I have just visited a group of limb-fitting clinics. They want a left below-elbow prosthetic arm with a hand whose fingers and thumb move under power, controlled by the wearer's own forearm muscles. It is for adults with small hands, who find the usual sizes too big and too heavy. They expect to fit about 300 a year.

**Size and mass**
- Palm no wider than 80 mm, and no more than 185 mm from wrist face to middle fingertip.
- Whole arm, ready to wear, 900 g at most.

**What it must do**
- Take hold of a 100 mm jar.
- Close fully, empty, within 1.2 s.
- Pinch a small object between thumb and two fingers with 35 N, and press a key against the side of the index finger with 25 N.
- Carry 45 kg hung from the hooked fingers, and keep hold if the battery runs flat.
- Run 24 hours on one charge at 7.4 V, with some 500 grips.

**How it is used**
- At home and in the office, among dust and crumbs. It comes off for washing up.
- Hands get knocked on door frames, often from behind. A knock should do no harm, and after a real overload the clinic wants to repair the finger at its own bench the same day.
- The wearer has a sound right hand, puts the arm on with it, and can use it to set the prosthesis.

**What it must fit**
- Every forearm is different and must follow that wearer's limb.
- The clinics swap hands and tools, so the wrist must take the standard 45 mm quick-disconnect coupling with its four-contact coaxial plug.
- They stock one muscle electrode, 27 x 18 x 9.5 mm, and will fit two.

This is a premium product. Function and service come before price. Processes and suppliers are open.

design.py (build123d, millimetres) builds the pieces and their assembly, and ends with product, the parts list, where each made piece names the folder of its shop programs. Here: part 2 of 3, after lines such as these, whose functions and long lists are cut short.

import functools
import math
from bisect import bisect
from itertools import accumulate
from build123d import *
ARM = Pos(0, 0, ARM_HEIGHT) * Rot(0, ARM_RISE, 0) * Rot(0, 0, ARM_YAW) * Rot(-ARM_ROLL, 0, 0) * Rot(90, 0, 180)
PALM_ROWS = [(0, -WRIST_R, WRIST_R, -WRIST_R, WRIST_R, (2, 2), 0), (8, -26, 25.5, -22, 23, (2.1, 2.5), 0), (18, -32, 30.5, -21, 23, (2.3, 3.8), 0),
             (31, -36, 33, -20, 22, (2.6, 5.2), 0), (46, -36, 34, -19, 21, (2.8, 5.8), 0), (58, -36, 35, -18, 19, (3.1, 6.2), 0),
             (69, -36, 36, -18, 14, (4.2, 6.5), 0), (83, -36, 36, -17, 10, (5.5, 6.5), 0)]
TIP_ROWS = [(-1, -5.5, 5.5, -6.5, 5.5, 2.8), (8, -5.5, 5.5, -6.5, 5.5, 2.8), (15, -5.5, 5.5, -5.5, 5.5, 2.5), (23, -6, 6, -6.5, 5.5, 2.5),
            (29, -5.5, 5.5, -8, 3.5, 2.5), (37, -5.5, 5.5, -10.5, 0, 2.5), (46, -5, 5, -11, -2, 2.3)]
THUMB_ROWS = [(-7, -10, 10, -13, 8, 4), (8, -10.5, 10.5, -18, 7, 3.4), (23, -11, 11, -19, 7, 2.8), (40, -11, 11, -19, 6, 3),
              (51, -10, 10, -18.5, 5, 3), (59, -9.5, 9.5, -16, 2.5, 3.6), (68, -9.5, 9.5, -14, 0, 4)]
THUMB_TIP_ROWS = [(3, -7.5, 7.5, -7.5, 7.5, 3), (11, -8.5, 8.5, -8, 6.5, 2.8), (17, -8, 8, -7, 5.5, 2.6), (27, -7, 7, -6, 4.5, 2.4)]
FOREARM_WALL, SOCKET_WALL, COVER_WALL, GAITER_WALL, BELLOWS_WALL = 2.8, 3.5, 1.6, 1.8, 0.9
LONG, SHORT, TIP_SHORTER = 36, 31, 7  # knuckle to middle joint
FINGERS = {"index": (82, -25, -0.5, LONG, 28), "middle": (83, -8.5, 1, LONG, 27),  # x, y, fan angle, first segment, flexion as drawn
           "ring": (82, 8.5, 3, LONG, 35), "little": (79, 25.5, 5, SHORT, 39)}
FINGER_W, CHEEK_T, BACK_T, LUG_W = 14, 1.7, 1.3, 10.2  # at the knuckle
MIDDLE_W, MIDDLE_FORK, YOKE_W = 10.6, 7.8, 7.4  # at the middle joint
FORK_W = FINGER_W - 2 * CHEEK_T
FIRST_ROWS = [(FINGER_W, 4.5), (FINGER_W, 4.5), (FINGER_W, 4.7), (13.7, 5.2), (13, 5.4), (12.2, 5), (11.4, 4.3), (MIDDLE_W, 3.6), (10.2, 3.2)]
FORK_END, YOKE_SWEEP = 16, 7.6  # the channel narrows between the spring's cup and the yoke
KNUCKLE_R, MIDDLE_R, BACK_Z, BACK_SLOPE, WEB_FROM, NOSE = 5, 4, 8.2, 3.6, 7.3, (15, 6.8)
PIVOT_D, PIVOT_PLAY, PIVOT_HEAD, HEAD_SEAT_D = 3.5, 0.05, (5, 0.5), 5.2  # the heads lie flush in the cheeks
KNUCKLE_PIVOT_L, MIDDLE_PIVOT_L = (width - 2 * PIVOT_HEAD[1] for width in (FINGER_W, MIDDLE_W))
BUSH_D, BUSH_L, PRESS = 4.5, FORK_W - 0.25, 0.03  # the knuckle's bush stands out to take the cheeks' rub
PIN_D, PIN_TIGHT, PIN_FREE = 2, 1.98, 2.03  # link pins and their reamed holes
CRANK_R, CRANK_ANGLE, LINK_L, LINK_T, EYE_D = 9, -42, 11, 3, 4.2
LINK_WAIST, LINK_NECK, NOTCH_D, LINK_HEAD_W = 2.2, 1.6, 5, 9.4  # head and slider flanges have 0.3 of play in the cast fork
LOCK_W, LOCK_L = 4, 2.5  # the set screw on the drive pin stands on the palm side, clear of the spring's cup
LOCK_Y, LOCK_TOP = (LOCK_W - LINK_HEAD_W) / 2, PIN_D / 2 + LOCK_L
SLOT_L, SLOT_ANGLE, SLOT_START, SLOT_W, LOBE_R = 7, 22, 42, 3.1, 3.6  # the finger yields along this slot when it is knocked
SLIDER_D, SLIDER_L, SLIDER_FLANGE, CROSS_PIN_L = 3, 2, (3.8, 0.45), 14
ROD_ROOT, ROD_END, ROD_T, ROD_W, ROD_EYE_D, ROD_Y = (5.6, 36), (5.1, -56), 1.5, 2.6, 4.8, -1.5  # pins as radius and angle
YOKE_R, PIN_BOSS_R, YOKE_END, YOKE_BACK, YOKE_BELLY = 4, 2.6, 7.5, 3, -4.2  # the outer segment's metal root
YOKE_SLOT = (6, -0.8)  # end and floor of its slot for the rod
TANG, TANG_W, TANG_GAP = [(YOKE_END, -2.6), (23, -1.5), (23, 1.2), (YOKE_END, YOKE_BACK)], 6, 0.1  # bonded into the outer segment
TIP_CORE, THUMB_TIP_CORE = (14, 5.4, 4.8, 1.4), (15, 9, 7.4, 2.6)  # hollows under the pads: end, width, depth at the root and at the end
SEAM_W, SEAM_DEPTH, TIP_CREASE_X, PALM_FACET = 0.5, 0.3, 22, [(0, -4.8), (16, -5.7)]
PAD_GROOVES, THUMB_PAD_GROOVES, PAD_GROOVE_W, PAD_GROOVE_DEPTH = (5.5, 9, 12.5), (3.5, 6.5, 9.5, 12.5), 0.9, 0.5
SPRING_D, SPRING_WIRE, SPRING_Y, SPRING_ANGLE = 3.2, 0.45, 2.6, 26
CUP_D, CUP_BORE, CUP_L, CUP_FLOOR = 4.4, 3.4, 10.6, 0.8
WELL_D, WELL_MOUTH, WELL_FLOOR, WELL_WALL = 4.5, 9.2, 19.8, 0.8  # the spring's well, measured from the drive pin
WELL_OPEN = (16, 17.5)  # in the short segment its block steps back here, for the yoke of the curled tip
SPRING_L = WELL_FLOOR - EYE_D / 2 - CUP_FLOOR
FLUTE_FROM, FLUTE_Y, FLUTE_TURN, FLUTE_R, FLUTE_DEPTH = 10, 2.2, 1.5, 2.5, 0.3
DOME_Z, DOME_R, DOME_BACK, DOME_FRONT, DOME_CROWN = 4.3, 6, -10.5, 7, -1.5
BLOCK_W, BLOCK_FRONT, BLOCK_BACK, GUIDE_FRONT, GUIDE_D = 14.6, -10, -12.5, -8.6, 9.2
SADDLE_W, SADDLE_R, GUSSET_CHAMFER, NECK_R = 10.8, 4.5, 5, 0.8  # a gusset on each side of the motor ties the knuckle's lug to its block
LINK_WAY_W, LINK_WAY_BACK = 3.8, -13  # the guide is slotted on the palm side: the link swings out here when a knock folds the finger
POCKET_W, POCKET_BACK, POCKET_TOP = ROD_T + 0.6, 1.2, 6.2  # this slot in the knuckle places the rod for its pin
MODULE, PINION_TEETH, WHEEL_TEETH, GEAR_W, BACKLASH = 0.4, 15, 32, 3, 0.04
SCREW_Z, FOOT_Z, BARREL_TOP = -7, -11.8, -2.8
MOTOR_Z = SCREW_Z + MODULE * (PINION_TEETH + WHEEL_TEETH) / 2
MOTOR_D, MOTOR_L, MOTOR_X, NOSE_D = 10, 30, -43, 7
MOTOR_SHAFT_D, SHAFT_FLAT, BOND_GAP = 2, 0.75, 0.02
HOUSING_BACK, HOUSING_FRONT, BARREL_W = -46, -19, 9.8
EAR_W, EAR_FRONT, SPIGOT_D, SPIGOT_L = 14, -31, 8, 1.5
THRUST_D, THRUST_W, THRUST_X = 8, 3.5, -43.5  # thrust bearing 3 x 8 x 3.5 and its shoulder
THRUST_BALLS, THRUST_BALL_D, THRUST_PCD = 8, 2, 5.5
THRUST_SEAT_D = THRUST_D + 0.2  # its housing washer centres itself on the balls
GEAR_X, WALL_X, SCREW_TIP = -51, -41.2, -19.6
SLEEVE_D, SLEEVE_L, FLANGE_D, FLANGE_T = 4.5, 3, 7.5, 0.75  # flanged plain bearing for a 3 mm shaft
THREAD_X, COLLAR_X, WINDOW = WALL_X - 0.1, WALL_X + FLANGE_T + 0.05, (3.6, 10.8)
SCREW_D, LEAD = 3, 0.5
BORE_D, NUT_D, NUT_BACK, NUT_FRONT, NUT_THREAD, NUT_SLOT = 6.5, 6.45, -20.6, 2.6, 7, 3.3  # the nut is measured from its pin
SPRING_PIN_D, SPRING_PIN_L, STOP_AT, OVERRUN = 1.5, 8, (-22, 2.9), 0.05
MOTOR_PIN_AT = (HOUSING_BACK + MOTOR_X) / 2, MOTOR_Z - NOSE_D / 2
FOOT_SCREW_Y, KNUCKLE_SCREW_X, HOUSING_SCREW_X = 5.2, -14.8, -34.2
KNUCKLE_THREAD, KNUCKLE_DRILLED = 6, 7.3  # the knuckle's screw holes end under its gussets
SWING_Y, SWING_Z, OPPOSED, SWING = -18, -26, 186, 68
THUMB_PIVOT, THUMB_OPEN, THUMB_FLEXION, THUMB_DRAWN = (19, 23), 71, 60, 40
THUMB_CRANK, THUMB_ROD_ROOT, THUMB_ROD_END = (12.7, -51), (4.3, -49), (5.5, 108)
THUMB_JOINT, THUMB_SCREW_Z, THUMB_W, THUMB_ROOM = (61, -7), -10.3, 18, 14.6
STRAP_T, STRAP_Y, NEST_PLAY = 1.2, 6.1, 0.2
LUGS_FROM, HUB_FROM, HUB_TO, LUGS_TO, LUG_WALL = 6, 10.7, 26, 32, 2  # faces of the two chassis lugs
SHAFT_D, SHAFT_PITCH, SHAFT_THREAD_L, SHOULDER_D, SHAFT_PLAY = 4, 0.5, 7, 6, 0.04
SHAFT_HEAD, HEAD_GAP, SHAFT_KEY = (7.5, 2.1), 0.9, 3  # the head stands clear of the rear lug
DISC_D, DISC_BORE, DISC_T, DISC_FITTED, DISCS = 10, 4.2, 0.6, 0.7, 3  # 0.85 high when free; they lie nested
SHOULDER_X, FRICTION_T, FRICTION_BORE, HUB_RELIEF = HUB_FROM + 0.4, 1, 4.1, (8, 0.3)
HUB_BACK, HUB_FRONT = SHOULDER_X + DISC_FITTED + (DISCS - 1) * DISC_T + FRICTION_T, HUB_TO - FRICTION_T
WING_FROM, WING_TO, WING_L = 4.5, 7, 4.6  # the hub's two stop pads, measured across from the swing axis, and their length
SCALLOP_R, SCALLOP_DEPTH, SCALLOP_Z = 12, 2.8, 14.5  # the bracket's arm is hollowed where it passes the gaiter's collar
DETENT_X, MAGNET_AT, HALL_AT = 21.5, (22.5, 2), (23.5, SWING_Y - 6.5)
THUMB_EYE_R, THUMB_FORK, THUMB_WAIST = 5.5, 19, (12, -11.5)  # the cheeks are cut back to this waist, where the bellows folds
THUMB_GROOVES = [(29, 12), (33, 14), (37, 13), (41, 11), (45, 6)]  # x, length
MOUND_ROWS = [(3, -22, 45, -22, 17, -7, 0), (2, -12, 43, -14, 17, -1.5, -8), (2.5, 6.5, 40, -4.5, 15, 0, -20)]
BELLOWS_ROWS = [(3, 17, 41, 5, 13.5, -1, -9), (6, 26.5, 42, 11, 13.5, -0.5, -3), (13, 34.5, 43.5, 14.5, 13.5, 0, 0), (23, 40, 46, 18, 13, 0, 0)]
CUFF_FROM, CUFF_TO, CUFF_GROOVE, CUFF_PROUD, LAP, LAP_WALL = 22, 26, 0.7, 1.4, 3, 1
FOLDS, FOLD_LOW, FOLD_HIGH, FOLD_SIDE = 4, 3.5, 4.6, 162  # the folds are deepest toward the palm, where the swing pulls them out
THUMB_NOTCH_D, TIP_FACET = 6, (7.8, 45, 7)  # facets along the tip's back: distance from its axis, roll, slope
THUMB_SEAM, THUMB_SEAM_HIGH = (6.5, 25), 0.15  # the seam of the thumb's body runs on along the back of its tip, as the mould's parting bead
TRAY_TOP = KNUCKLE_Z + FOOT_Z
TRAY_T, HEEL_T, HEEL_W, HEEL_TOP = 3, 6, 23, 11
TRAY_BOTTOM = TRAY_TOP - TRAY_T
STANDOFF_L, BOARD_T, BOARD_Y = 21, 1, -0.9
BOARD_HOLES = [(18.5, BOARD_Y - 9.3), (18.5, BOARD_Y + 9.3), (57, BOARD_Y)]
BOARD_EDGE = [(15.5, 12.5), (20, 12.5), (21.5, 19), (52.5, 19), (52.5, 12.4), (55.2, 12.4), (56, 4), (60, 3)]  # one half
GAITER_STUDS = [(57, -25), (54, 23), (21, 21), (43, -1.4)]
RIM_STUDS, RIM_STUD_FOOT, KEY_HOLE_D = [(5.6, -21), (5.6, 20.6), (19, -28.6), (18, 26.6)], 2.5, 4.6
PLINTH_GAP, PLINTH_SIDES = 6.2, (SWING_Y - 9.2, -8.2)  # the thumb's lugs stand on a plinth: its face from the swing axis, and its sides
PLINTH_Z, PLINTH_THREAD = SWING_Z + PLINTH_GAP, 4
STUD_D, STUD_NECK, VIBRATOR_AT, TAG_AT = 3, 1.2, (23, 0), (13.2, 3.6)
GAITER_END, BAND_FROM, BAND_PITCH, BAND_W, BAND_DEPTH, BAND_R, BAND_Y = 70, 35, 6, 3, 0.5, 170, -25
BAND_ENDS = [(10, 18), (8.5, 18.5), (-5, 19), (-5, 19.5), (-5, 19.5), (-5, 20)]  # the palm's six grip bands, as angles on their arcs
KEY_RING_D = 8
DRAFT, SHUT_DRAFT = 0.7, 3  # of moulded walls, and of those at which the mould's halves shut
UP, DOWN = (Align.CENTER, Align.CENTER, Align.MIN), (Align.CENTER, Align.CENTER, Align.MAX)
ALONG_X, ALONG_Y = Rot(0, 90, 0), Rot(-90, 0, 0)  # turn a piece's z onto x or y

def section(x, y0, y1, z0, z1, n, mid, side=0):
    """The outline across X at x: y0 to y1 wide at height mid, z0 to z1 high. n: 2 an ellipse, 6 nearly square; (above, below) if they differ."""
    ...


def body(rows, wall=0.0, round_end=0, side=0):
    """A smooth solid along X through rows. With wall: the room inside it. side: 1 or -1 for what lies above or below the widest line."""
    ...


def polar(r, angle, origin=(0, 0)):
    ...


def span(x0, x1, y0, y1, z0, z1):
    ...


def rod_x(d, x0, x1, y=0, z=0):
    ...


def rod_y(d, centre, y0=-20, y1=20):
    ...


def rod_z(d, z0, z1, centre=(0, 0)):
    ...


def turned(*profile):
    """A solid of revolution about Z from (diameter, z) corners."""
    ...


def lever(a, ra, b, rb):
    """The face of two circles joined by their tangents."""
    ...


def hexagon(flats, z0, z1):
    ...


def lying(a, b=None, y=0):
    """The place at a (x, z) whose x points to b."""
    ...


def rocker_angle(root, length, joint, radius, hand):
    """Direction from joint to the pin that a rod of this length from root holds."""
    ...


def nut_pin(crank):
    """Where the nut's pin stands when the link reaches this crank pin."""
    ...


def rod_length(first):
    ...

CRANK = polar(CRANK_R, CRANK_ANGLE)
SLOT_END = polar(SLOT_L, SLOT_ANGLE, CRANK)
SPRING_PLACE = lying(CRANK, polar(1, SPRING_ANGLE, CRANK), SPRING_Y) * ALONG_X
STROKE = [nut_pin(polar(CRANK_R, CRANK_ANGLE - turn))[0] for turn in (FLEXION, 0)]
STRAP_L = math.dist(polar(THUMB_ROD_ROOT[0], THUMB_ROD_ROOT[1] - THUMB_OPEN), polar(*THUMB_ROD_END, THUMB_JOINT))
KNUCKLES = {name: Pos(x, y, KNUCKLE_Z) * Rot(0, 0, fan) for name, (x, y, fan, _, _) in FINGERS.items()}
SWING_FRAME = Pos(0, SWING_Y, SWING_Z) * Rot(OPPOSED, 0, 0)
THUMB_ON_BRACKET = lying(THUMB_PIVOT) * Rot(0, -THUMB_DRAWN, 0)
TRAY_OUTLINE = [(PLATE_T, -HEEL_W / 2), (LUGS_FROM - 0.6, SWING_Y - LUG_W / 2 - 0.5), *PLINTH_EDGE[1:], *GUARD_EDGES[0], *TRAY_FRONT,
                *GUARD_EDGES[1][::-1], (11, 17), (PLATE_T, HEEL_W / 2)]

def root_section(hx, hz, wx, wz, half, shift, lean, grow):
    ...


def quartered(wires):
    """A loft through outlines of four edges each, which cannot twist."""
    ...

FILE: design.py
def lap_section(grow, lift):
    """The outline of the mound's mouth, into which the bellows is bonded."""
    wire = root_section(*MOUND_ROWS[-1], grow)
    normal = Face(wire).normal_at()
    return wire.translate(normal * math.copysign(1, normal.Z) * lift)


def cuff_section(x, grow):
    _, y0, y1, z0, z1, n = THUMB_ROWS[2]
    return section(x, y0 - grow, y1 + grow, z0 - grow, z1 + grow, n, (z0 + z1) / 2)


def points_round(wire):
    """24 points round a section, from its +Y side over the top."""
    upper, lower = wire.edges()
    onward = (lower @ 0 - upper @ 1).length < 0.01
    return [upper @ (k / 12) for k in range(12)] + [lower @ (k / 12 if onward else 1 - k / 12) for k in range(12)]


@functools.cache
def bellows_profiles(side):
    """Profiles of the outside (1) or inside (-1) of the thumb's bellows, in the swing frame: lap, folds and cuff."""
    half, turns = BELLOWS_WALL / 2, 2 * math.pi * FOLDS
    cuff = lambda x, grow: THUMB_ON_BRACKET * cuff_section(x, grow)
    guides = [lap_section(-LAP_WALL - half, half), *(root_section(*row, -half) for row in BELLOWS_ROWS), cuff(CUFF_FROM, CUFF_PROUD / 2)]
    rims = [*(lap_section((side - 1) * half - LAP_WALL, lift) for lift in (-LAP, half)), cuff(CUFF_FROM, CUFF_PROUD / 2 + side * half),
            *(cuff(x, CUFF_PROUD if side > 0 else -CUFF_GROOVE) for x in (CUFF_FROM, CUFF_TO))]
    lines, profiles = [Edge.make_spline(list(points)) for points in zip(*map(points_round, guides))], []
    for k, (line, (foot, lap, neck, *band)) in enumerate(zip(lines, zip(*map(points_round, rims)))):
        share = min(1, 1.3 * math.cos(math.radians(360 * k / len(lines) + FOLD_SIDE) / 2) ** 4)
        high, folds = FOLD_LOW + share * (FOLD_HIGH - FOLD_LOW), []
        for wave in (math.pi * i / 4 for i in range(1, 8 * FOLDS)):  # a low fold is a wave, a deep one a U
            s = (wave + 0.4 * share * math.sin(2 * wave)) / turns
            out = (lines[(k + 1) % len(lines)] @ s - lines[k - 1] @ s).cross(line % s).normalized()
            normal = out * line.length * (1 + 0.8 * share * math.cos(2 * wave)) / turns - line % s * high * math.sin(wave) / 2
            folds.append(line @ s + out * high * (1 - math.cos(wave)) / 2 + normal.normalized() * side * half)
        profiles.append([Edge.make_line(foot, lap), Edge.make_spline([lap, *folds, neck], parameters=list(range(len(folds) + 2))),
                         Edge.make_line(neck, band[0]), Edge.make_line(*band)])
    return profiles


def lofted_round(profiles):
    """The faces through profiles that stand in a ring, in two halves."""
    wires = [Wire(edges) for edges in profiles]
    return [face for start in (0, len(wires) // 2) for face in Shell.make_loft((wires + wires)[start:start + len(wires) // 2 + 1]).faces()]


def make_thumb_bellows():
    # Pulled flat, the folds are longer on every side than the farthest way from lap to cuff: 62 mm for 53 toward the palm, 45 for 44 at the web's corner.
    # Swung aside and fully flexed, the thumb leaves them 4.7 mm to the gaiter's collar, and stays 10 mm off the chassis.
    profiles = [[*outer, Edge.make_line(outer[-1] @ 1, inner[-1] @ 1), *inner[::-1], Edge.make_line(inner[0] @ 0, outer[0] @ 0)]
                for outer, inner in zip(bellows_profiles(1), bellows_profiles(-1))]
    with BuildPart() as bellows:
        add(Solid(Shell(lofted_round(profiles))))
    return bellows.part


def mound(wall):
    """The ball of the thumb, which ends in the collar for the bellows."""
    return SWING_FRAME * quartered([*(Pos(0, 0, -0.2 * wall) * root_section(*row, -wall) for row in MOUND_ROWS[:-1]), lap_section(-wall, 0.5 - LAP)])


def mouth(grow, *lifts):
    return SWING_FRAME * quartered([lap_section(grow, lift) for lift in lifts])


@functools.cache
def gaiter_outside():
    with BuildPart() as bands:
        with BuildSketch(Plane.XY.offset(-4)):
            for k, (start, end) in enumerate(BAND_ENDS):
                SlotArc(Edge.make_circle(BAND_R, Plane((BAND_FROM + k * BAND_PITCH - BAND_R, BAND_Y, 0)), start, end), BAND_W)
        extrude(amount=-25)
        add(body(PALM_ROWS, BAND_DEPTH, side=-1), mode=Mode.SUBTRACT)
    with BuildPart() as outside:
        add(body(PALM_ROWS, side=-1))
        add(span(GAITER_END, 99, -50, 50, -50, 9), mode=Mode.SUBTRACT)
        add(bands.part, mode=Mode.SUBTRACT)
        add(mound(0))
        add(mouth(0.3, -LAP - 0.8, 0))  # collar for the bellows
        add(rod_x(KEY_RING_D, 0.6, LUGS_FROM - 2, SWING_Y, SWING_Z))
    return outside.part


def stud(foot):
    """A rubber stud on a post of this height. Its low barb is ramped on both sides, so that it draws out of the mould, and of its hole for service."""
    return turned((0, -foot), (5, -foot), (5, 0), (STUD_D, 0), (STUD_D, STUD_NECK), (STUD_D + 0.6, STUD_NECK + 0.5), (STUD_D + 0.6, STUD_NECK + 0.8),
                  (STUD_D - 0.6, 2.8), (0, 2.8))


KEY_HOLE = rod_x(KEY_HOLE_D, -20, LUGS_FROM - 1, SWING_Y, SWING_Z)  # for the key that sets the thumb's friction


@functools.cache
def gaiter_room():
    with BuildPart() as room:
        add(body(PALM_ROWS, GAITER_WALL, side=-1))
        add(mound(GAITER_WALL))
        add(mouth(0.6, -LAP, 1), mode=Mode.SUBTRACT)
        add(mouth(-LAP_WALL, -LAP - 0.2, 2))
        with BuildSketch(Plane.XY.offset(TRAY_BOTTOM)):  # it is stretched over the edge of the chassis
            Polygon(*TRAY_OUTLINE, align=None)
        extrude(amount=8)
        add(span(GAITER_END - GAITER_WALL, 99, -50, 50, -50, TRAY_BOTTOM), mode=Mode.SUBTRACT)  # lip against the chassis
        with Locations(*[(x, y, TRAY_BOTTOM) for x, y in GAITER_STUDS]):
            add(stud(17), mode=Mode.SUBTRACT)
    return room.part


def make_palm_gaiter():
    with BuildPart() as gaiter:
        add(gaiter_outside())
        add(gaiter_room(), mode=Mode.SUBTRACT)
        add(KEY_HOLE, mode=Mode.SUBTRACT)
        with Locations(*RIM_STUDS):
            add(stud(RIM_STUD_FOOT))
    return gaiter.part


BOARD_OUTLINE = [(x, BOARD_Y - y) for x, y in BOARD_EDGE] + [(x, BOARD_Y + y) for x, y in BOARD_EDGE[::-1]]


def make_control_board():
    with BuildPart() as board:
        with BuildSketch():
            fillet(Polygon(*BOARD_OUTLINE, align=None).vertices(), 1)
            with Locations(*BOARD_HOLES):
                Circle(1.1, mode=Mode.SUBTRACT)
        extrude(amount=BOARD_T)
    return board.part


def make_standoff():
    with BuildPart() as standoff:
        add([hexagon(4, 0, STANDOFF_L), rod_z(2, -TRAY_T, 0)])
        add(rod_z(2, STANDOFF_L - 5, STANDOFF_L), mode=Mode.SUBTRACT)
    return standoff.part


def make_vibrator():
    with BuildPart() as coin:
        Cylinder(4, 3, align=UP)
    return coin.part


def make_identity_tag():
    with BuildPart() as tag:
        Box(5, 5, 2, align=UP)
    return tag.part


def make_hall_switch():
    barrel = TRAY_TOP - PLINTH_Z
    with BuildPart() as switch:
        add(turned((0, 0), (STUD_D - 0.1, 0), (STUD_D - 0.1, barrel), (4, barrel), (4, barrel + 3), (0, barrel + 3)))
    return switch.part


# ------------------------------------------------------------------ drive

def make_drive_housing():
    with BuildPart() as housing:
        add(span(HOUSING_BACK, HOUSING_FRONT, -BARREL_W / 2, BARREL_W / 2, FOOT_Z, BARREL_TOP))
        add(span(HOUSING_BACK, EAR_FRONT, -EAR_W / 2, EAR_W / 2, FOOT_Z, BARREL_TOP))
        with BuildSketch(Plane.YZ.offset(HOUSING_BACK)):  # motor plate
            add(lever((0, BARREL_TOP), BARREL_W / 2, (0, MOTOR_Z), BARREL_W / 2))
        extrude(amount=MOTOR_X - HOUSING_BACK)
        add(rod_x(SPIGOT_D - 0.03, HOUSING_FRONT, HOUSING_FRONT + SPIGOT_L, z=SCREW_Z))
        add([rod_x(BORE_D, WALL_X + 1, 0, z=SCREW_Z), rod_x(SLEEVE_D, THRUST_X, WALL_X, z=SCREW_Z), rod_x(THRUST_SEAT_D, HOUSING_BACK, THRUST_X, z=SCREW_Z),
             rod_x(NOSE_D, HOUSING_BACK, MOTOR_X, z=MOTOR_Z)], mode=Mode.SUBTRACT)
        with BuildSketch(Plane.XY.offset(FOOT_Z)):  # window for the flanged bearing and the collar nut
            with Locations((WALL_X + WINDOW[0] / 2, 0)):
                RectangleRounded(*WINDOW, 1.6)
        extrude(amount=BARREL_TOP - FOOT_Z, mode=Mode.SUBTRACT)
        add([rod_z(2, FOOT_Z, BARREL_TOP, (HOUSING_SCREW_X, y)) for y in (-FOOT_SCREW_Y, FOOT_SCREW_Y)], mode=Mode.SUBTRACT)
        add([rod_z(SPRING_PIN_D, FOOT_Z, BARREL_TOP, STOP_AT), rod_y(SPRING_PIN_D, MOTOR_PIN_AT)], mode=Mode.SUBTRACT)
    return housing.part


def make_gear_motor():
    with BuildPart() as motor:
        add(turned((2.04, HOUSING_BACK), (NOSE_D - 0.02, HOUSING_BACK), (NOSE_D - 0.02, MOTOR_X), (MOTOR_D, MOTOR_X), (MOTOR_D, MOTOR_X + MOTOR_L - 0.4),
                   (MOTOR_D - 0.8, MOTOR_X + MOTOR_L), (0, MOTOR_X + MOTOR_L), (0, MOTOR_X + 2), (2.04, MOTOR_X + 2)))
        for z in (MOTOR_X + 6, MOTOR_X + MOTOR_L - 3):  # seams of the planetary stage and the sensor cap
            add(turned((MOTOR_D - 0.4, z), (12, z), (12, z + 0.3), (MOTOR_D - 0.4, z + 0.3)), mode=Mode.SUBTRACT)
        add(rod_y(SPRING_PIN_D, (NOSE_D / 2, MOTOR_PIN_AT[0])), mode=Mode.SUBTRACT)  # a pin in this notch holds the motor with its leads upward
    return motor.part


def make_motor_shaft():
    with BuildPart() as shaft:
        add(rod_z(MOTOR_SHAFT_D, GEAR_X, MOTOR_X + 1.95))
        chamfer(shaft.edges().group_by(Axis.Z)[0], 0.2)
        add(span(-2, -SHAFT_FLAT, -2, 2, GEAR_X, GEAR_X + GEAR_W), mode=Mode.SUBTRACT)
    return shaft.part


def spur_gear(teeth, bore, flat=None):
    pitch, pressure = MODULE * teeth / 2, math.radians(20)
    base, root, tip = pitch * math.cos(pressure), pitch - 1.25 * MODULE, pitch + MODULE
    involute = lambda a: math.tan(a) - a
    half = lambda r: math.degrees((math.pi * MODULE / 2 - BACKLASH) / (2 * pitch) + involute(pressure) - involute(math.acos(min(base / r, 1))))
    with BuildPart() as gear:
        with BuildSketch():
            with BuildLine():
                for k in range(teeth):
                    at, step = 360 * k / teeth, 360 / teeth
                    for sign in (-1, 1):
                        Line(polar(root, at + sign * half(base)), polar(base, at + sign * half(base)))
                        ThreePointArc(*[polar(r, at + sign * half(r)) for r in (base, pitch, tip)])
                    ThreePointArc(*[polar(tip, at + sign * half(tip)) for sign in (-1, 0, 1)])
                    ThreePointArc(*[polar(root, at + turn) for turn in (half(base), step / 2, step - half(base))])
            make_face()
            Circle(bore / 2, mode=Mode.SUBTRACT)
            if flat:
                with Locations((flat, 0)):
                    Rectangle(bore / 2, bore, align=(Align.MIN, Align.CENTER))
        extrude(amount=GEAR_W, dir=(0, 0, 1))
    return gear.part


def make_pinion():
    return spur_gear(PINION_TEETH, MOTOR_SHAFT_D + 2 * BOND_GAP, SHAFT_FLAT + BOND_GAP)


def make_gear_wheel():
    return spur_gear(WHEEL_TEETH, SCREW_D)


SEAT_D, JOURNAL_D, COLLAR_D = SCREW_D + 0.03, SCREW_D - 0.03, 7  # wheel seat, journal and thrust collar of the lead screw


def make_lead_screw():
    with BuildPart() as screw:
        add(turned((0, GEAR_X), (SEAT_D - 0.6, GEAR_X), (SEAT_D, GEAR_X + 0.3), (SEAT_D, GEAR_X + GEAR_W), (COLLAR_D, GEAR_X + GEAR_W), (COLLAR_D, THRUST_X - THRUST_W),
                   (JOURNAL_D, THRUST_X - THRUST_W), (JOURNAL_D, THREAD_X), (SCREW_D, THREAD_X),
                   (SCREW_D, SCREW_TIP - 0.3), (SCREW_D - 0.6, SCREW_TIP), (0, SCREW_TIP)))
    return screw.part


# The stop pin lies on this flat: it keeps the nut from turning, and the flat's two shoulders end the stroke. The drive homes on the open one.
NUT_FLAT = STOP_AT[1] - SPRING_PIN_D / 2 - 0.05
FLAT_FROM, FLAT_TO = (STOP_AT[0] - x + side * (SPRING_PIN_D / 2 + OVERRUN) for x, side in zip(STROKE[::-1], (-1, 1)))


def make_drive_nut():
    with BuildPart() as nut:
        add(turned((SCREW_D, NUT_BACK), (NUT_D - 0.6, NUT_BACK), (NUT_D, NUT_BACK + 0.3), (NUT_D, NUT_FRONT - 0.3), (NUT_D - 0.6, NUT_FRONT), (3.2, NUT_FRONT),
                   (3.2, NUT_BACK + NUT_THREAD), (SCREW_D, NUT_BACK + NUT_THREAD - 0.1)))
        Box(10, NUT_SLOT, 2 * NUT_FRONT, mode=Mode.SUBTRACT)
        add([rod_y(PIN_TIGHT, (0, 0)), span(-5, 5, NUT_FLAT, 5, FLAT_FROM, FLAT_TO)], mode=Mode.SUBTRACT)
    return nut.part


def make_thrust_race():
    with BuildPart() as race:  # housing washer, with the band that keeps the balls in place of a cage
        add(turned((3.2, 0), (THRUST_D, 0), (THRUST_D, -2.4), (THRUST_D - 0.4, -2.4), (THRUST_D - 0.4, -1), (3.2, -1)))
        with Locations((0, 0, -THRUST_W / 2)), PolarLocations(THRUST_PCD / 2, THRUST_BALLS):
            Sphere(THRUST_BALL_D / 2)
    return race.part


def make_thrust_washer():
    with BuildPart() as washer:
        add(turned((SCREW_D, -2.5), (THRUST_D - 0.2, -2.5), (THRUST_D - 0.2, -THRUST_W), (3.5, -THRUST_W), (SCREW_D, 0.25 - THRUST_W)))
        with Locations((0, 0, -THRUST_W / 2)):
            Torus(THRUST_PCD / 2, THRUST_BALL_D / 2, mode=Mode.SUBTRACT)
    return washer.part


def make_screw_bearing():
    with BuildPart() as bearing:  # its flange takes the push on the screw from the collar nut
        add(turned((SCREW_D + 0.03, FLANGE_T - SLEEVE_L), (SLEEVE_D - 0.3, FLANGE_T - SLEEVE_L), (SLEEVE_D + PRESS, FLANGE_T - SLEEVE_L + 0.3), (SLEEVE_D + PRESS, 0),
                   (FLANGE_D, 0), (FLANGE_D, FLANGE_T), (SCREW_D + 0.03, FLANGE_T)))
    return bearing.part


def make_collar_nut():
    with BuildPart() as nut:
        add(hexagon(5.5, 0, 2.4))
        add(turned((SCREW_D, 0), (5.4, 0), (6.5, 0.36), (6.5, 2.04), (5.4, 2.4), (SCREW_D, 2.4)), mode=Mode.INTERSECT)
    return nut.part


def link_outline(length, waist, eye):
    with BuildSketch() as outline:
        with Locations((0, 0), (length, 0)):
            Circle(eye / 2)
        Rectangle(length, waist, align=(Align.MIN, Align.CENTER))
        fillet([v for v in outline.vertices() if abs(v.Y) > 0.1], 2.6)
    return outline.sketch


def make_overload_link():
    # The finger's fuse, of half-hard brass bar. Its neck of 3.5 mm2 yields at 1090 N and breaks at 1410 to 1550 N, about 80 N on a straight fingertip.
    # A full grip puts 280 N on it; the 441 N hook load puts 490 N on it at most when four fingers share it, and 980 N on two.
    # It is changed with the hand whole: the set screw frees the drive pin, and pin pliers push the nut's pin out from the side.
    with BuildPart() as link:
        extrude(link_outline(LINK_L, LINK_WAIST, EYE_D), amount=LINK_T / 2, both=True)
        with Locations((LINK_L, 0)):
            Cylinder(EYE_D / 2, LINK_HEAD_W)
        with Locations((LINK_L, 0, LOCK_Y)):
            Box(EYE_D, LOCK_TOP, LOCK_W, align=(Align.CENTER, Align.MIN, Align.CENTER))
        fillet(link.edges().filter_by(Axis.Z).group_by(Axis.Y)[-1], 1)
        add([rod_z(PIN_FREE, -9, 9, (x, 0)) for x in (0, LINK_L)], mode=Mode.SUBTRACT)
        add(rod_y(2, (LINK_L, LOCK_Y), 0, LOCK_TOP), mode=Mode.SUBTRACT)
        add([rod_y(NOTCH_D, (LINK_L / 2, side * (LINK_NECK + NOTCH_D) / 2)) for side in (-1, 1)], mode=Mode.SUBTRACT)
    return link.part


def flat_link(length, waist, thickness, eye=EYE_D):
    with BuildPart() as link:
        extrude(link_outline(length, waist, eye), amount=thickness)
        with Locations((0, 0), (length, 0)):
            Hole(PIN_FREE / 2)
    return link.part


# ------------------------------------------------------------------ fingers

def knuckle_pocket():
    with BuildPart() as pocket:
        with BuildSketch(Plane.YZ.offset(POCKET_BACK)):
            with Locations((ROD_Y, POCKET_TOP)):
                RectangleRounded(POCKET_W, 12, 0.6, align=(Align.CENTER, Align.MAX))
        extrude(amount=40)
        fillet(pocket.edges().group_by(Axis.X)[0], 0.5)
    return pocket.part


def motor_saddle():
    """The room for the motor's end between the knuckle's gussets."""
    with BuildPart() as saddle:
        with BuildSketch(Plane.YZ.offset(BLOCK_BACK)):
            with Locations((0, BARREL_TOP)):
                RectangleRounded(SADDLE_W, 14, SADDLE_R, align=(Align.CENTER, Align.MIN))
        extrude(amount=-40)
        fillet(saddle.edges().group_by(Axis.X)[-1], NECK_R)
    return saddle.part


def knuckle_casting(stock=0.0):
    with BuildPart() as casting:
        with BuildSketch(Plane.XY.offset(DOME_Z)):
            with BuildLine():
                crown = Spline((DOME_BACK, 0), (DOME_BACK + 3, 4.4), (DOME_CROWN, DOME_R), (DOME_FRONT, 4.2), tangents=((0, 1), (1, -0.6)))
                Polyline(crown @ 1, (DOME_FRONT, 0), crown @ 0)
            make_face()
        revolve(axis=Axis((0, 0, DOME_Z), (1, 0, 0)), revolution_arc=180)
        with BuildSketch(Plane.XZ):  # lug for the pivot and the rod's pin
            add(lever((0, 0), 3.5, polar(*ROD_ROOT), PIN_BOSS_R))
            Polygon((BLOCK_FRONT, -3), (0, -3.5), (4, DOME_Z), (BLOCK_FRONT, DOME_Z), align=None)
        extrude(amount=LUG_W / 2, both=True)
        add([span(BLOCK_FRONT, 9, y, y + 5, -9, 12) for y in (LUG_W / 2, -LUG_W / 2 - 5)], mode=Mode.SUBTRACT)
        add(span(HOUSING_FRONT - stock, BLOCK_FRONT, -BLOCK_W / 2, BLOCK_W / 2, FOOT_Z - stock, DOME_Z))
        chamfer(casting.edges().sort_by_distance((HOUSING_FRONT - stock, 0, DOME_Z))[0], GUSSET_CHAMFER + stock)
        with BuildSketch(Plane.YZ.offset(BLOCK_FRONT)):  # the nut's guide runs up into the lug
            add(lever((0, SCREW_Z), GUIDE_D / 2, (0, BARREL_TOP), GUIDE_D / 2))
        extrude(amount=GUIDE_FRONT - BLOCK_FRONT)
        fillet(casting.edges().filter_by(Axis.Y).sort_by_distance((GUIDE_FRONT, 0, BARREL_TOP))[0], NECK_R)
        add([knuckle_pocket(), motor_saddle()], mode=Mode.SUBTRACT)
    return casting.part


def make_knuckle():
    with BuildPart() as knuckle:
        add(knuckle_casting())
        add([rod_x(BORE_D + 0.1, HOUSING_FRONT, GUIDE_FRONT + NECK_R, z=SCREW_Z), rod_y(BUSH_D, (0, 0)), rod_y(PIN_TIGHT, polar(*ROD_ROOT))], mode=Mode.SUBTRACT)
        add(rod_x(SPIGOT_D, HOUSING_FRONT, HOUSING_FRONT + SPIGOT_L + 0.2, z=SCREW_Z), mode=Mode.SUBTRACT)
        add(span(HOUSING_FRONT, HOUSING_FRONT + SPIGOT_L + 0.2, -2.2, 2.2, SCREW_Z, 0), mode=Mode.SUBTRACT)
        with Locations(*[(KNUCKLE_SCREW_X, y, FOOT_Z) for y in (-FOOT_SCREW_Y, FOOT_SCREW_Y)]):
            add(turned((0, 0), (2, 0), (2, KNUCKLE_THREAD), (1.6, KNUCKLE_THREAD), (1.6, KNUCKLE_DRILLED - 0.3), (0, KNUCKLE_DRILLED)), mode=Mode.SUBTRACT)
        with BuildSketch(Plane.XY.offset(FOOT_Z)):
            with Locations((GUIDE_FRONT, 0)):
                SlotOverall(2 * (GUIDE_FRONT - LINK_WAY_BACK), LINK_WAY_W)
        extrude(amount=SCREW_Z - FOOT_Z, mode=Mode.SUBTRACT)
    return knuckle.part


def bush(bore, outside, length):
    with BuildPart() as ring:
        add(turned((bore, 0), (outside, 0), (outside, length - 0.15), (outside - 0.3, length), (bore + 0.2, length), (bore, length - 0.17)))
    return ring.part


def make_knuckle_bush():
    return bush(PIVOT_D + PRESS, BUSH_D + PRESS, BUSH_L)  # the bore closes to the pivot's size as it is pressed in


def make_pin_slider():
    # It rests in the cheek's slot while the drive pin turns in it; its flange is shut in between cheek and link
    flange, thick = SLIDER_FLANGE
    with BuildPart() as slider:
        add(bush(PIN_FREE, SLIDER_D, SLIDER_L))
        add(turned((PIN_FREE, 0), (flange, 0), (flange, thick), (PIN_FREE, thick)))
    return slider.part


def arches(rows, sunk=0.0, ruled=False):
    """A loft through round-topped sections (x, width, radius) that hang from the sloping back of a first segment."""
    with BuildPart() as solid:
        for x, width, radius in rows:
            with BuildSketch(Plane.YZ.offset(x)):
                with Locations((0, BACK_Z - sunk - x * math.tan(math.radians(BACK_SLOPE)))):
                    RectangleRounded(width, 30, radius, align=(Align.CENTER, Align.MAX))
        loft(ruled=ruled)
    return solid.part

def finger_skin(length):
    return arches([(length * k / 6, *row) for k, row in enumerate(FIRST_ROWS, -1)])


def nose_cut(length):
    """The back ends in a nose over the middle joint."""
    with BuildPart() as cut:
        with BuildSketch(Plane.XY.offset(MIDDLE_R)):
            with Locations((length - 0.6 - NOSE[0], 0)):
                Rectangle(20, 20, align=(Align.MIN, Align.CENTER))
                Ellipse(*NOSE, mode=Mode.SUBTRACT)
        extrude(amount=8)
    return cut.part


def middle_relief(length):
    return span(length - YOKE_R - 0.3, length + 9, -MIDDLE_FORK / 2, MIDDLE_FORK / 2, -9, YOKE_R + 0.3)


def finger_channel(length):
    """The room under the back of a first segment, less the block that holds the spring's well."""
    reach, end = WELL_D / 2 + WELL_WALL, WELL_FLOOR + WELL_WALL
    step = [(WELL_OPEN[0], reach), (WELL_OPEN[1], SPRING_D / 2), (end, SPRING_D / 2)] if length == SHORT else [(end, reach)]
    under = [polar(depth, SPRING_ANGLE - 90, polar(s, SPRING_ANGLE, CRANK)) for s, depth in [(WELL_MOUTH, reach), *step]]
    high = polar(14, SPRING_ANGLE + 90, under[0])
    room = arches([(0, FORK_W, 3), (FORK_END, FORK_W, 4.2), (length - YOKE_SWEEP, MIDDLE_FORK, 2.6), (length + 9, MIDDLE_FORK, 2.6)], BACK_T, ruled=True)
    with BuildPart() as channel:
        add(room)
        with BuildSketch(Plane.XZ.offset(reach - SPRING_Y)):
            Polygon(*under, (under[-1][0], high[1]), high, align=None)
        extrude(amount=-FORK_W, mode=Mode.SUBTRACT)
    return channel.part


def first_segment_casting(length):
    with BuildPart() as casting:
        with BuildSketch(Plane.XZ):
            add([lever((0, 0), KNUCKLE_R, CRANK, LOBE_R), lever(CRANK, LOBE_R, SLOT_END, LOBE_R)])
            with Locations((length, 0)):
                Circle(MIDDLE_R)
            Polygon((0, 0), CRANK, polar(LOBE_R, SLOT_ANGLE - 90, SLOT_END), (length - 9, -2.6), polar(MIDDLE_R, -100, (length, 0)), (length, 0), (length, 9),
                    (WEB_FROM, 9), (WEB_FROM, 6), (WEB_FROM - 3, KNUCKLE_R), (0, KNUCKLE_R), align=None)
        extrude(amount=FINGER_W, both=True)
        add(finger_skin(length), mode=Mode.INTERSECT)
        for room in (finger_channel(length), span(-9, WEB_FROM, -FORK_W / 2, FORK_W / 2, -12, 9), nose_cut(length), middle_relief(length)):
            add(room, mode=Mode.SUBTRACT)
        with Locations(*[Pos(0, side * FLUTE_Y, BACK_Z) * Rot(0, BACK_SLOPE, -side * FLUTE_TURN) * Pos(0, 0, FLUTE_R - FLUTE_DEPTH) * ALONG_X * Rot(0, 0, 180)
                         for side in (-1, 1)]):
            add(turned((0, FLUTE_FROM - 12), (2 * FLUTE_R, FLUTE_FROM), (2 * FLUTE_R, length - 8), (0, length + 12)), mode=Mode.SUBTRACT)
    return casting.part


def first_segment(length):
    with BuildPart() as segment:
        add(first_segment_casting(length))
        for centre, grip in (((0, 0), KNUCKLE_PIVOT_L), ((length, 0), MIDDLE_PIVOT_L)):
            add([rod_y(PIVOT_D, centre), rod_y(HEAD_SEAT_D, centre, grip / 2, 20), rod_y(HEAD_SEAT_D, centre, -20, -grip / 2)], mode=Mode.SUBTRACT)
        add(SPRING_PLACE * rod_z(WELL_D, WELL_MOUTH - 1, WELL_FLOOR), mode=Mode.SUBTRACT)
        with BuildSketch(Plane.XZ):
            SlotArc(Edge.make_tangent_arc(CRANK, polar(1, SLOT_START), SLOT_END), SLOT_W)
        extrude(amount=FINGER_W, both=True, mode=Mode.SUBTRACT)
    return segment.part


def make_first_segment():
    return first_segment(LONG)


def make_short_first_segment():
    return first_segment(SHORT)


PAD_SEAT = Pos(26, 0, -3.2) * Rot(0, 14, 0)
THUMB_PAD_SEAT = Pos(8, 0, -3.5) * Rot(0, -8, 0)
PAD_ROOM = span(0, 40, -12, 12, -12, 0)


def make_tip_yoke():
    # It carries pivot and rod pin in metal: 250 MPa of bearing when the link breaks, while its tang presses on the nylon with 16 MPa
    pin = polar(*ROD_END)
    with BuildPart() as yoke:
        with BuildSketch(Plane.XZ):
            add(lever((0, 0), YOKE_R, pin, PIN_BOSS_R))
            Polygon((0, 0), polar(PIN_BOSS_R, -55, pin), (YOKE_END, YOKE_BELLY), (YOKE_END, YOKE_BACK), (0, YOKE_BACK), align=None)
        extrude(amount=YOKE_W / 2, both=True)
        with BuildSketch(Plane.XZ):
            Polygon(*TANG, align=None)
        extrude(amount=TANG_W / 2, both=True)
        with BuildSketch(Plane.XY.offset(YOKE_SLOT[1])):
            with Locations((YOKE_SLOT[0], ROD_Y)):
                SlotOverall(20, POCKET_W, align=(Align.MAX, Align.CENTER))
        extrude(amount=-9, mode=Mode.SUBTRACT)
        add([rod_y(PIVOT_D, (0, 0)), rod_y(PIN_TIGHT, pin)], mode=Mode.SUBTRACT)
    return yoke.part


def skin_grooves(rows, round_end, depth, *slabs):
    """What these slabs take from a sculpted body, down to depth under its skin."""
    with BuildPart() as grooves:
        add(list(slabs))
        add(body(rows, depth, round_end), mode=Mode.SUBTRACT)
    return grooves.part


def pad_hollow(start, end, width, deep, shallow):
    """What is cored out above a pad's seat, from start on."""
    with BuildPart() as hollow:
        with BuildSketch(Plane.XY.offset(-0.5)):
            with Locations(((start + end) / 2, 0)):
                RectangleRounded(end - start, width, 2)
        extrude(amount=deep + 1, taper=15)
        with Locations(lying((0, deep), (end, shallow))):
            Box(60, 20, 9, align=UP, mode=Mode.SUBTRACT)
    return hollow.part


def tip_hollow(shorter):
    return Pos(-shorter, 0) * PAD_SEAT * pad_hollow(max(1, shorter - 1), *TIP_CORE)


def tang_room():
    """The shoulder for the yoke, under a hood that clears the first segment, and the socket for its tang."""
    with BuildPart() as room:
        for (x, low), (_, high) in zip(TANG[:2], TANG[:1:-1]):
            with BuildSketch(Plane.YZ.offset(x + math.copysign(TANG_GAP, x - YOKE_END - 1))):
                with Locations((0, (low + high) / 2)):
                    Rectangle(TANG_W + 2 * (TANG_GAP + (TANG[1][0] - x) * math.tan(math.radians(DRAFT))), high - low + 2 * TANG_GAP)
        loft()
        with BuildSketch(Plane.XZ):
            Polygon((-30, -9), (YOKE_END, -7), (YOKE_END, YOKE_BACK + TANG_GAP), (3.9, YOKE_BACK + 2 * TANG_GAP), (2.6, 4.6), (2, 7), (-30, 9), align=None)
        extrude(amount=9, both=True)
    return room.part


def outer_segment(shorter):
    crease = span(TIP_CREASE_X, TIP_CREASE_X + 2 * SEAM_W, -9, 9, -9, -0.8)
    seams = skin_grooves(TIP_ROWS, 5, SEAM_DEPTH, crease, span(PALM_FACET[1][0] - 4, TIP_CREASE_X + SEAM_W, -SEAM_W / 2, SEAM_W / 2, -9, 0))
    with BuildPart() as segment:
        with Locations((-shorter, 0)):
            add(body(TIP_ROWS, round_end=5))
            add([PAD_SEAT * PAD_ROOM, seams], mode=Mode.SUBTRACT)
        for width, depth in ((2 * LUG_W, 0), (SEAM_W, SEAM_DEPTH)):  # a flat on the palm side, over which the seam runs on
            with BuildSketch(Plane.XZ):
                Polygon(*[(x - shorter, -9) for x, _ in PALM_FACET], *[(x - shorter, z + depth) for x, z in PALM_FACET[::-1]], align=None)
            extrude(amount=width / 2, both=True, mode=Mode.SUBTRACT)
        add([tang_room(), tip_hollow(shorter)], mode=Mode.SUBTRACT)
    return segment.part


def make_outer_segment():
    return outer_segment(0)


def make_short_outer_segment():
    return outer_segment(TIP_SHORTER)


def groove_wedges(seat, places):
    """Wedges across a pad, with draft for its mould; they end short of its bonded back."""
    with BuildPart() as wedges:
        with BuildSketch(Plane(seat).offset(-0.8)):
            with Locations(*[(x, 0) for x in places]):
                Rectangle(PAD_GROOVE_W, 24)
        extrude(amount=-8, taper=-4)
    return wedges.part


def grip_pad(rows, round_end, seat, grooves=()):
    with BuildPart() as pad:
        add(seat.inverse() * body(rows, round_end=round_end))
        add(PAD_ROOM, mode=Mode.INTERSECT)
        if grooves:
            add(seat.inverse() * skin_grooves(rows, round_end, PAD_GROOVE_DEPTH, groove_wedges(seat, grooves)), mode=Mode.SUBTRACT)
    return pad.part


def make_finger_pad():
    return grip_pad(TIP_ROWS, 5, PAD_SEAT)


def make_ribbed_pad():
    return grip_pad(TIP_ROWS, 5, PAD_SEAT, PAD_GROOVES)


def make_coupling_rod():
    return flat_link(rod_length(LONG), ROD_W, ROD_T, ROD_EYE_D)


def make_short_coupling_rod():
    return flat_link(rod_length(SHORT), ROD_W, ROD_T, ROD_EYE_D)


def make_return_spring():
    # It presses the drive pin into the end of its slot with 4.2 N: 35 N mm at the knuckle, six times the moment of the finger's weight
    with BuildPart() as spring:
        with BuildSketch():
            Circle(SPRING_D / 2)
            Circle(SPRING_D / 2 - SPRING_WIRE, mode=Mode.SUBTRACT)
        extrude(amount=SPRING_L)
    return spring.part


def make_spring_cup():
    with BuildPart() as cup:
        add(turned((0, 0), (CUP_D, 0), (CUP_D, CUP_L - 0.2), (CUP_D - 0.4, CUP_L), (CUP_BORE, CUP_L), (CUP_BORE, CUP_FLOOR), (0, CUP_FLOOR)))
    return cup.part


PIVOT_THREAD, KEY_FLATS, KEY_DEPTH = 5, 1.5, 1.5  # M2 in one end, a hexagon socket in the other


def pivot(length, seat=0):
    d, (head, high) = PIVOT_D - PIVOT_PLAY, PIVOT_HEAD
    with BuildPart() as pin:
        add(turned((0, -length), (d - 0.3, -length), (d, 0.15 - length), (d, 0), (head, 0), (head, high - 0.2), (head - 0.4, high), (0, high)))
        if seat:  # tight in the cheek under its head, so that it turns in the bush only
            add(turned((0, -seat), (d, -seat), (PIVOT_D + PRESS, 0.2 - seat), (PIVOT_D + PRESS, 0), (0, 0)))
        add([rod_z(2, -length, PIVOT_THREAD - length), hexagon(KEY_FLATS, high - KEY_DEPTH, high)], mode=Mode.SUBTRACT)
        add([rod_z(1.6, -length, PIVOT_THREAD + 1.2 - length), rod_z(KEY_FLATS, high - KEY_DEPTH - 0.6, high)], mode=Mode.SUBTRACT)
    return pin.part


def make_finger_pivot():
    return pivot(KNUCKLE_PIVOT_L, (KNUCKLE_PIVOT_L - FORK_W) / 2)


def make_middle_pivot():
    return pivot(MIDDLE_PIVOT_L, (MIDDLE_PIVOT_L - MIDDLE_FORK) / 2)


# ------------------------------------------------------------------ thumb

def make_thumb_pivot():
    return pivot(THUMB_W)


DIMPLE_D = 2.9  # seat of the detent ball


def make_thumb_bracket():
    crank = polar(*THUMB_CRANK, THUMB_PIVOT)
    with BuildPart() as bracket:
        with BuildSketch(Plane.XZ) as arm:
            Polygon((HUB_BACK, 0), (HUB_FRONT, 0), (HUB_FRONT, 9.8), polar(2.8, -50, crank), THUMB_PIVOT, polar(4, 160, THUMB_PIVOT), (HUB_BACK, 10), align=None)
            fillet(arm.vertices().sort_by_distance((HUB_FRONT, crank[1] - 4))[0], 2.6)
            add(lever(THUMB_PIVOT, 4, crank, 2.8))
            with Locations((HUB_BACK + SCALLOP_DEPTH - SCALLOP_R, SCALLOP_Z)):
                Circle(SCALLOP_R, mode=Mode.SUBTRACT)
        extrude(amount=LUG_W / 2, both=True)
        add(rod_x(LUG_W, HUB_BACK, HUB_FRONT))
        with BuildSketch(Plane.YZ.offset(HUB_BACK)):  # at each end of the swing one wing lies flat on the plinth
            for side, turn, root in ((-1, 0, 2), (1, SWING, 6)):
                up = 90 + turn - OPPOSED
                pad = [polar(side * reach, up + 90, polar(PLINTH_GAP, up)) for reach in (WING_FROM, WING_TO)]
                Polygon(*[(0, 0), polar(LUG_W / 2, up - 10 * side), *pad, (side * LUG_W / 2, root)][::side], align=None)
        extrude(amount=WING_L)
        add([rod_x(HUB_RELIEF[0], x, x + HUB_RELIEF[1]) for x in (HUB_BACK, HUB_FRONT - HUB_RELIEF[1])], mode=Mode.SUBTRACT)  # the hub rubs at its rim only
        add([rod_x(SHAFT_D, 0, 40), rod_y(PIVOT_D, THUMB_PIVOT), rod_y(PIN_TIGHT, crank), rod_y(PIN_TIGHT, polar(*THUMB_ROD_ROOT, THUMB_PIVOT))], mode=Mode.SUBTRACT)
        with BuildSketch(Plane.YZ.offset(crank[0] - 2.5)):  # slot for the drive link
            with Locations((0, crank[1] + 4)):
                SlotOverall(16, NUT_SLOT, rotation=90)
        extrude(amount=9, mode=Mode.SUBTRACT)
        add(rod_y(3.1, MAGNET_AT, LUG_W / 2 - 1, 9), mode=Mode.SUBTRACT)
        with Locations(*[Rot(turn - OPPOSED, 0, 0) * Pos(DETENT_X, 0, LUG_W / 2) for turn in (0, SWING)]):
            add(turned((0, -DIMPLE_D / 2), (DIMPLE_D + 1, 0.5), (0, 0.5)), mode=Mode.SUBTRACT)
    return bracket.part


def make_swing_shaft():
    # Screwed into the front lug, its shoulder draws disc springs, friction plates and hub against that lug's own face. It slides in the rear lug,
    # so the preload closes through the shaft (153 MPa in the M4 x 0.5 at 1500 N) and bends neither lug.
    head, top = SHAFT_HEAD
    journal, collar, tip, shoulder = SHAFT_D - SHAFT_PLAY, SHOULDER_D - SHAFT_PLAY, LUGS_FROM - LUGS_TO, LUGS_FROM - SHOULDER_X
    with BuildPart() as shaft:
        add(turned((0, tip), (SHAFT_D - 0.7, tip), (SHAFT_D, tip + 0.35), (SHAFT_D, tip + SHAFT_THREAD_L), (journal, tip + SHAFT_THREAD_L), (journal, shoulder),
                   (collar - 0.6, shoulder), (collar, shoulder + 0.3), (collar, HEAD_GAP), (head, HEAD_GAP), (head, top - 0.4), (head - 0.8, top), (0, top)))
        add([hexagon(SHAFT_KEY, top - 2.5, top), rod_z(SHAFT_KEY, top - 3, top)], mode=Mode.SUBTRACT)
    return shaft.part


def make_disc_spring():
    with BuildPart() as disc:
        add(turned((DISC_D, 0), (DISC_D, DISC_T), (DISC_BORE, DISC_FITTED), (DISC_BORE, DISC_FITTED - DISC_T)))
    return disc.part


def make_friction_plate():
    with BuildPart() as plate:
        with BuildSketch():
            Circle(LUG_W / 2)
            Rectangle(PLINTH_GAP - 0.05, LUG_W, align=(Align.MAX, Align.CENTER))  # this foot on the plinth keeps it from turning
            Circle(FRICTION_BORE / 2, mode=Mode.SUBTRACT)
        extrude(amount=FRICTION_T)
    return plate.part


def side_pocket(depth, *corners, angle=DRAFT):
    """A drafted pocket in the inner thumb shell, from the corners (x, z) of its floor out through the seam."""
    with BuildPart() as pocket:
        with BuildSketch(Plane.XZ.offset(depth)):
            Polygon(*corners, align=None)
        extrude(amount=-depth - 1, taper=-angle)
    return pocket.part


def side_slot(depth, x0, x1, z0=-25, z1=15):
    return side_pocket(depth, (x0, z0), (x1, z0), (x1, z1), (x0, z1))


@functools.cache
def thumb_outside():
    (jx, jz), eye = THUMB_JOINT, THUMB_EYE_R
    with BuildPart() as grooves:
        with BuildSketch(Plane.XZ):
            for x, length in THUMB_GROOVES:
                with Locations((x, -6)):
                    SlotOverall(length, 2.4, rotation=90)
        extrude(amount=15)
        add(body(THUMB_ROWS, 1.1), mode=Mode.SUBTRACT)
    with BuildPart() as cuff:
        with BuildSketch(Plane.XZ):
            with Locations(((CUFF_FROM + CUFF_TO) / 2, 0)):
                Rectangle(CUFF_TO - CUFF_FROM, 50)
        extrude(amount=15, taper=-DRAFT)
        add(quartered([cuff_section(x, -CUFF_GROOVE) for x in (CUFF_FROM - 1, CUFF_TO + 1)]), mode=Mode.SUBTRACT)
    with BuildPart() as outside:
        with BuildSketch(Plane.XZ):
            with BuildLine():
                root = ThreePointArc(*[polar(eye, angle) for angle in (110, 180, -120)])
                end = ThreePointArc(*[polar(eye, angle, THUMB_JOINT) for angle in (-50, 0, 40)])
                Polyline(root @ 1, THUMB_WAIST, (THUMB_FORK + 0.5, -14), (THUMB_FORK + 0.5, -21), (52, -21), end @ 0)
                Polyline(end @ 1, (55, 9), (10, 9), root @ 0)
            make_face()
        extrude(amount=15, dir=(0, -1, 0), taper=SHUT_DRAFT)
        add(body(THUMB_ROWS), mode=Mode.INTERSECT)
        add([grooves.part, cuff.part, *[rod_y(5.6, centre, -20, -THUMB_W / 2) for centre in ((0, 0), THUMB_JOINT)]], mode=Mode.SUBTRACT)
    return outside.part


@functools.cache
def thumb_room():
    (jx, jz), wall, lower = THUMB_JOINT, THUMB_ROOM / 2, THUMB_SCREW_Z - SCREW_Z
    back, gears, foot, motor = NEST_PLAY / 2 - HOUSING_BACK, 0.6 - GEAR_X, FOOT_Z - NEST_PLAY + lower, MOTOR_Z + lower
    with BuildPart() as room:
        add(side_pocket(wall, (-9, -22), (15, -22), (15, -7), (jx - 7, jz + 2.7), (jx, jz + 2.8), (jx + 9, jz + 1.2), (jx + 9, 10), (jx - 5.5, 10),
                        (jx - 5.5, 0.5), (6, -1.3), (-9, -1.3)))  # lane of the strap
        add(side_pocket(FORK_W / 2, (-10, -23), (THUMB_FORK, -23), (THUMB_FORK, -3), (10, -3), (10, 11), (-10, 11)))  # forks for the bracket and the tip
        add(side_pocket(FORK_W / 2, (jx - 6.5, -23), (jx + 10, -23), (jx + 10, jz + 4), (jx - 5.5, jz + 4)))
        add(side_slot(BARREL_W / 2 + NEST_PLAY, 16, back, foot, motor - 2))  # the drive's nest
        add(side_slot(wall, -EAR_FRONT - NEST_PLAY / 2, back, foot, BARREL_TOP + 3 + lower))
        add(side_slot(FORK_W / 2, back - 1, gears, THUMB_SCREW_Z + 3, motor))
        for d, x0, x1, z in ((MOTOR_D + 2 * NEST_PLAY, 8, back, motor), (MODULE * (WHEEL_TEETH + 2) + 0.8, 1.4 - HOUSING_BACK, gears, THUMB_SCREW_Z),
                             (THRUST_D + 1, back - 1, gears - 1, THUMB_SCREW_Z), (MODULE * (PINION_TEETH + 2) + 1, back - 1, gears, motor)):
            add(rod_x(d, x0 - 1, x1 + 1, z=z) & side_slot(wall + 1, x0, x1))
        add(rod_z(THUMB_NOTCH_D, -1, 9, (jx - 5.5, 0)))
    return room.part


def make_inner_thumb_shell():
    with BuildPart() as shell:
        add(thumb_outside())
        add(thumb_room(), mode=Mode.SUBTRACT)
        add([rod_y(PIVOT_D, centre) for centre in ((0, 0), THUMB_JOINT)], mode=Mode.SUBTRACT)
    return shell.part


def make_outer_thumb_shell():
    with BuildPart() as shell:
        add(make_inner_thumb_shell())
        mirror(about=Plane.XZ, mode=Mode.REPLACE)
    return shell.part


def lug_hollow():
    # The lug of the thumb's tip is cored out from the palm side
    with BuildPart() as hollow:
        with BuildSketch(Plane.XY.offset(4.4)):
            with Locations((3, 0)):
                RectangleRounded(4.8, 4, 1.2)
        extrude(amount=-14, taper=-2 * DRAFT)
    return hollow.part


def make_thumb_tip():
    seat = [tuple((THUMB_PAD_SEAT * Pos(x, 0, z)).position)[::2] for x, z in ((30, 0), (0, 0), (0, -9))]
    with BuildPart() as tip:
        with BuildSketch(Plane.XZ):  # the shoulder and the pad's seat
            Polygon((7.5, -12), (6, -3), (6, 3), (3.2, 9), (40, 9), *seat, align=None)
        extrude(amount=12, both=True, taper=DRAFT)
        add(body(THUMB_TIP_ROWS, round_end=7), mode=Mode.INTERSECT)
        add(body(THUMB_TIP_ROWS, -THUMB_SEAM_HIGH, 7) & span(*THUMB_SEAM, -SEAM_W / 2, SEAM_W / 2, 0, 12))
        with Locations(*[Rot(side * TIP_FACET[1], 0, 0) * Pos(0, 0, TIP_FACET[0]) * Rot(0, TIP_FACET[2], 0) for side in (-1, 1)]):
            Box(70, 20, 5, align=UP, mode=Mode.SUBTRACT)
        with BuildSketch(Plane.XZ):
            add(lever((0, 0), 4.6, polar(*THUMB_ROD_END), 2.6))
            Polygon((0, -4.6), (7.5, -4.6), (7.5, 6), polar(2.6, 80, polar(*THUMB_ROD_END)), align=None)
        extrude(amount=LUG_W / 2, both=True, taper=DRAFT)
        add([THUMB_PAD_SEAT * pad_hollow(1, *THUMB_TIP_CORE), lug_hollow(), rod_y(BUSH_D, (0, 0)), rod_y(PIN_TIGHT, polar(*THUMB_ROD_END))], mode=Mode.SUBTRACT)
    return tip.part


def make_thumb_pad():
    return grip_pad(THUMB_TIP_ROWS, 7, THUMB_PAD_SEAT, THUMB_PAD_GROOVES)


def make_thumb_link():
    return flat_link(LINK_L, 3, LINK_T)


def make_thumb_strap():
    return flat_link(STRAP_L, 3, STRAP_T)


PLUNGER_L, PLUNGER_BALL, PLUNGER_STROKE = 12, 3, 0.9  # M5 ball plunger


def make_detent_body():
    with BuildPart() as sleeve:
        Cylinder(2.5, PLUNGER_L, align=DOWN)
        chamfer(sleeve.edges().filter_by(GeomType.CIRCLE), 0.4)
        add([rod_z(PLUNGER_BALL + 0.06, -7, 0), span(-3, 3, -0.4, 0.4, -PLUNGER_L, 1 - PLUNGER_L)], mode=Mode.SUBTRACT)
    return sleeve.part


def make_detent_ball():
    with BuildPart() as ball:
        with Locations((0, 0, PLUNGER_STROKE - PLUNGER_BALL / 2)):
            Sphere(PLUNGER_BALL / 2)
    return ball.part


# ------------------------------------------------------------------ standard parts

def dowel(d, length):
    with BuildPart() as pin:
        Cylinder(d / 2, length, align=UP)
        chamfer(pin.edges().filter_by(GeomType.CIRCLE), min(d, length) / 10)
    return pin.part


def screw(d, length, head, key):
    """head: its (diameter, z) corners from the shank upward."""
    top = head[-1][1]
    with BuildPart() as bolt:
        add(turned((0, -length), (0.76 * d, -length), (d, 0.12 * d - length), *head, (0, top)))
        add(hexagon(key, top - 0.35 * d, top), mode=Mode.SUBTRACT)
    return bolt.part


def heat_insert(d, length):
    with BuildPart() as insert:
        Cylinder((d + 1) / 2, length, align=DOWN)
        Hole(d / 2)
    return insert.part


def make_foot_screw():
    return screw(2, 8, [(2, -1.24), (4.48, 0)], 1.3)


def make_switch_screw():
    return screw(2, 6, [(2, -1.24), (4.48, 0)], 1.3)


def make_board_screw():
    return screw(2, 4, [(2, 0), (3.8, 0), (3.8, 1.8), (3.5, 2)], 1.5)


def make_pivot_screw():
    return screw(2, 4, [(2, 0), (PIVOT_HEAD[0], 0), (PIVOT_HEAD[0], 0.3), (4.4, PIVOT_HEAD[1])], 1.3)


def make_link_screw():
    with BuildPart() as grub:
        add(turned((0, -LOCK_L), (1.5, -LOCK_L), (2, 0.24 - LOCK_L), (2, 0), (0, 0)))
        add(hexagon(0.9, -1, 0), mode=Mode.SUBTRACT)
    return grub.part


def make_wrist_screw():
    return screw(3, 16, [(3, 0), (5.5, 0), (5.5, 2.7), (5, 3)], 2.5)


def make_socket_screw():
    return screw(4, 6, [(4, 0), (7.6, 0), (7.6, 0.3), (6.9, 0.9), (5.4, 1.7), (3.1, 2.2)], 2.5)


# ------------------------------------------------------------------ the pose

def drive_places(frame, crank):
    """Where the pieces of one drive stand when its link reaches this crank pin."""
    pin = nut_pin(crank)
    screw_line, motor_line = frame * Pos(0, 0, SCREW_Z) * ALONG_X, frame * Pos(0, 0, MOTOR_Z) * ALONG_X
    return {"drive": frame, "screw": screw_line, "motor": motor_line, "nut": screw_line * Pos(0, 0, pin[0]), "link": frame * lying(pin, crank),
            "crank": frame * lying(crank), "travel": pin[0]}


def finger_places(name):
    length, flexion = FINGERS[name][3:]
    knuckle = ARM * KNUCKLES[name]
    first, root = knuckle * Rot(0, flexion, 0), polar(ROD_ROOT[0], ROD_ROOT[1] + flexion)
    rocker = rocker_angle(root, rod_length(length), (length, 0), ROD_END[0], 1)
    outer = first * Pos(length, 0, 0) * Rot(0, ROD_END[1] - rocker, 0)
    return {**drive_places(knuckle, polar(CRANK_R, CRANK_ANGLE - flexion)), "first": first, "outer": outer,
            "pad": outer * Pos(-TIP_SHORTER if length == SHORT else 0, 0, 0) * PAD_SEAT,
            "rod": first * lying(root, polar(ROD_END[0], rocker, (length, 0))), "rod end": first * lying(polar(ROD_END[0], rocker, (length, 0))),
            "cup": first * SPRING_PLACE * Pos(0, 0, EYE_D / 2), "stroke": STROKE}
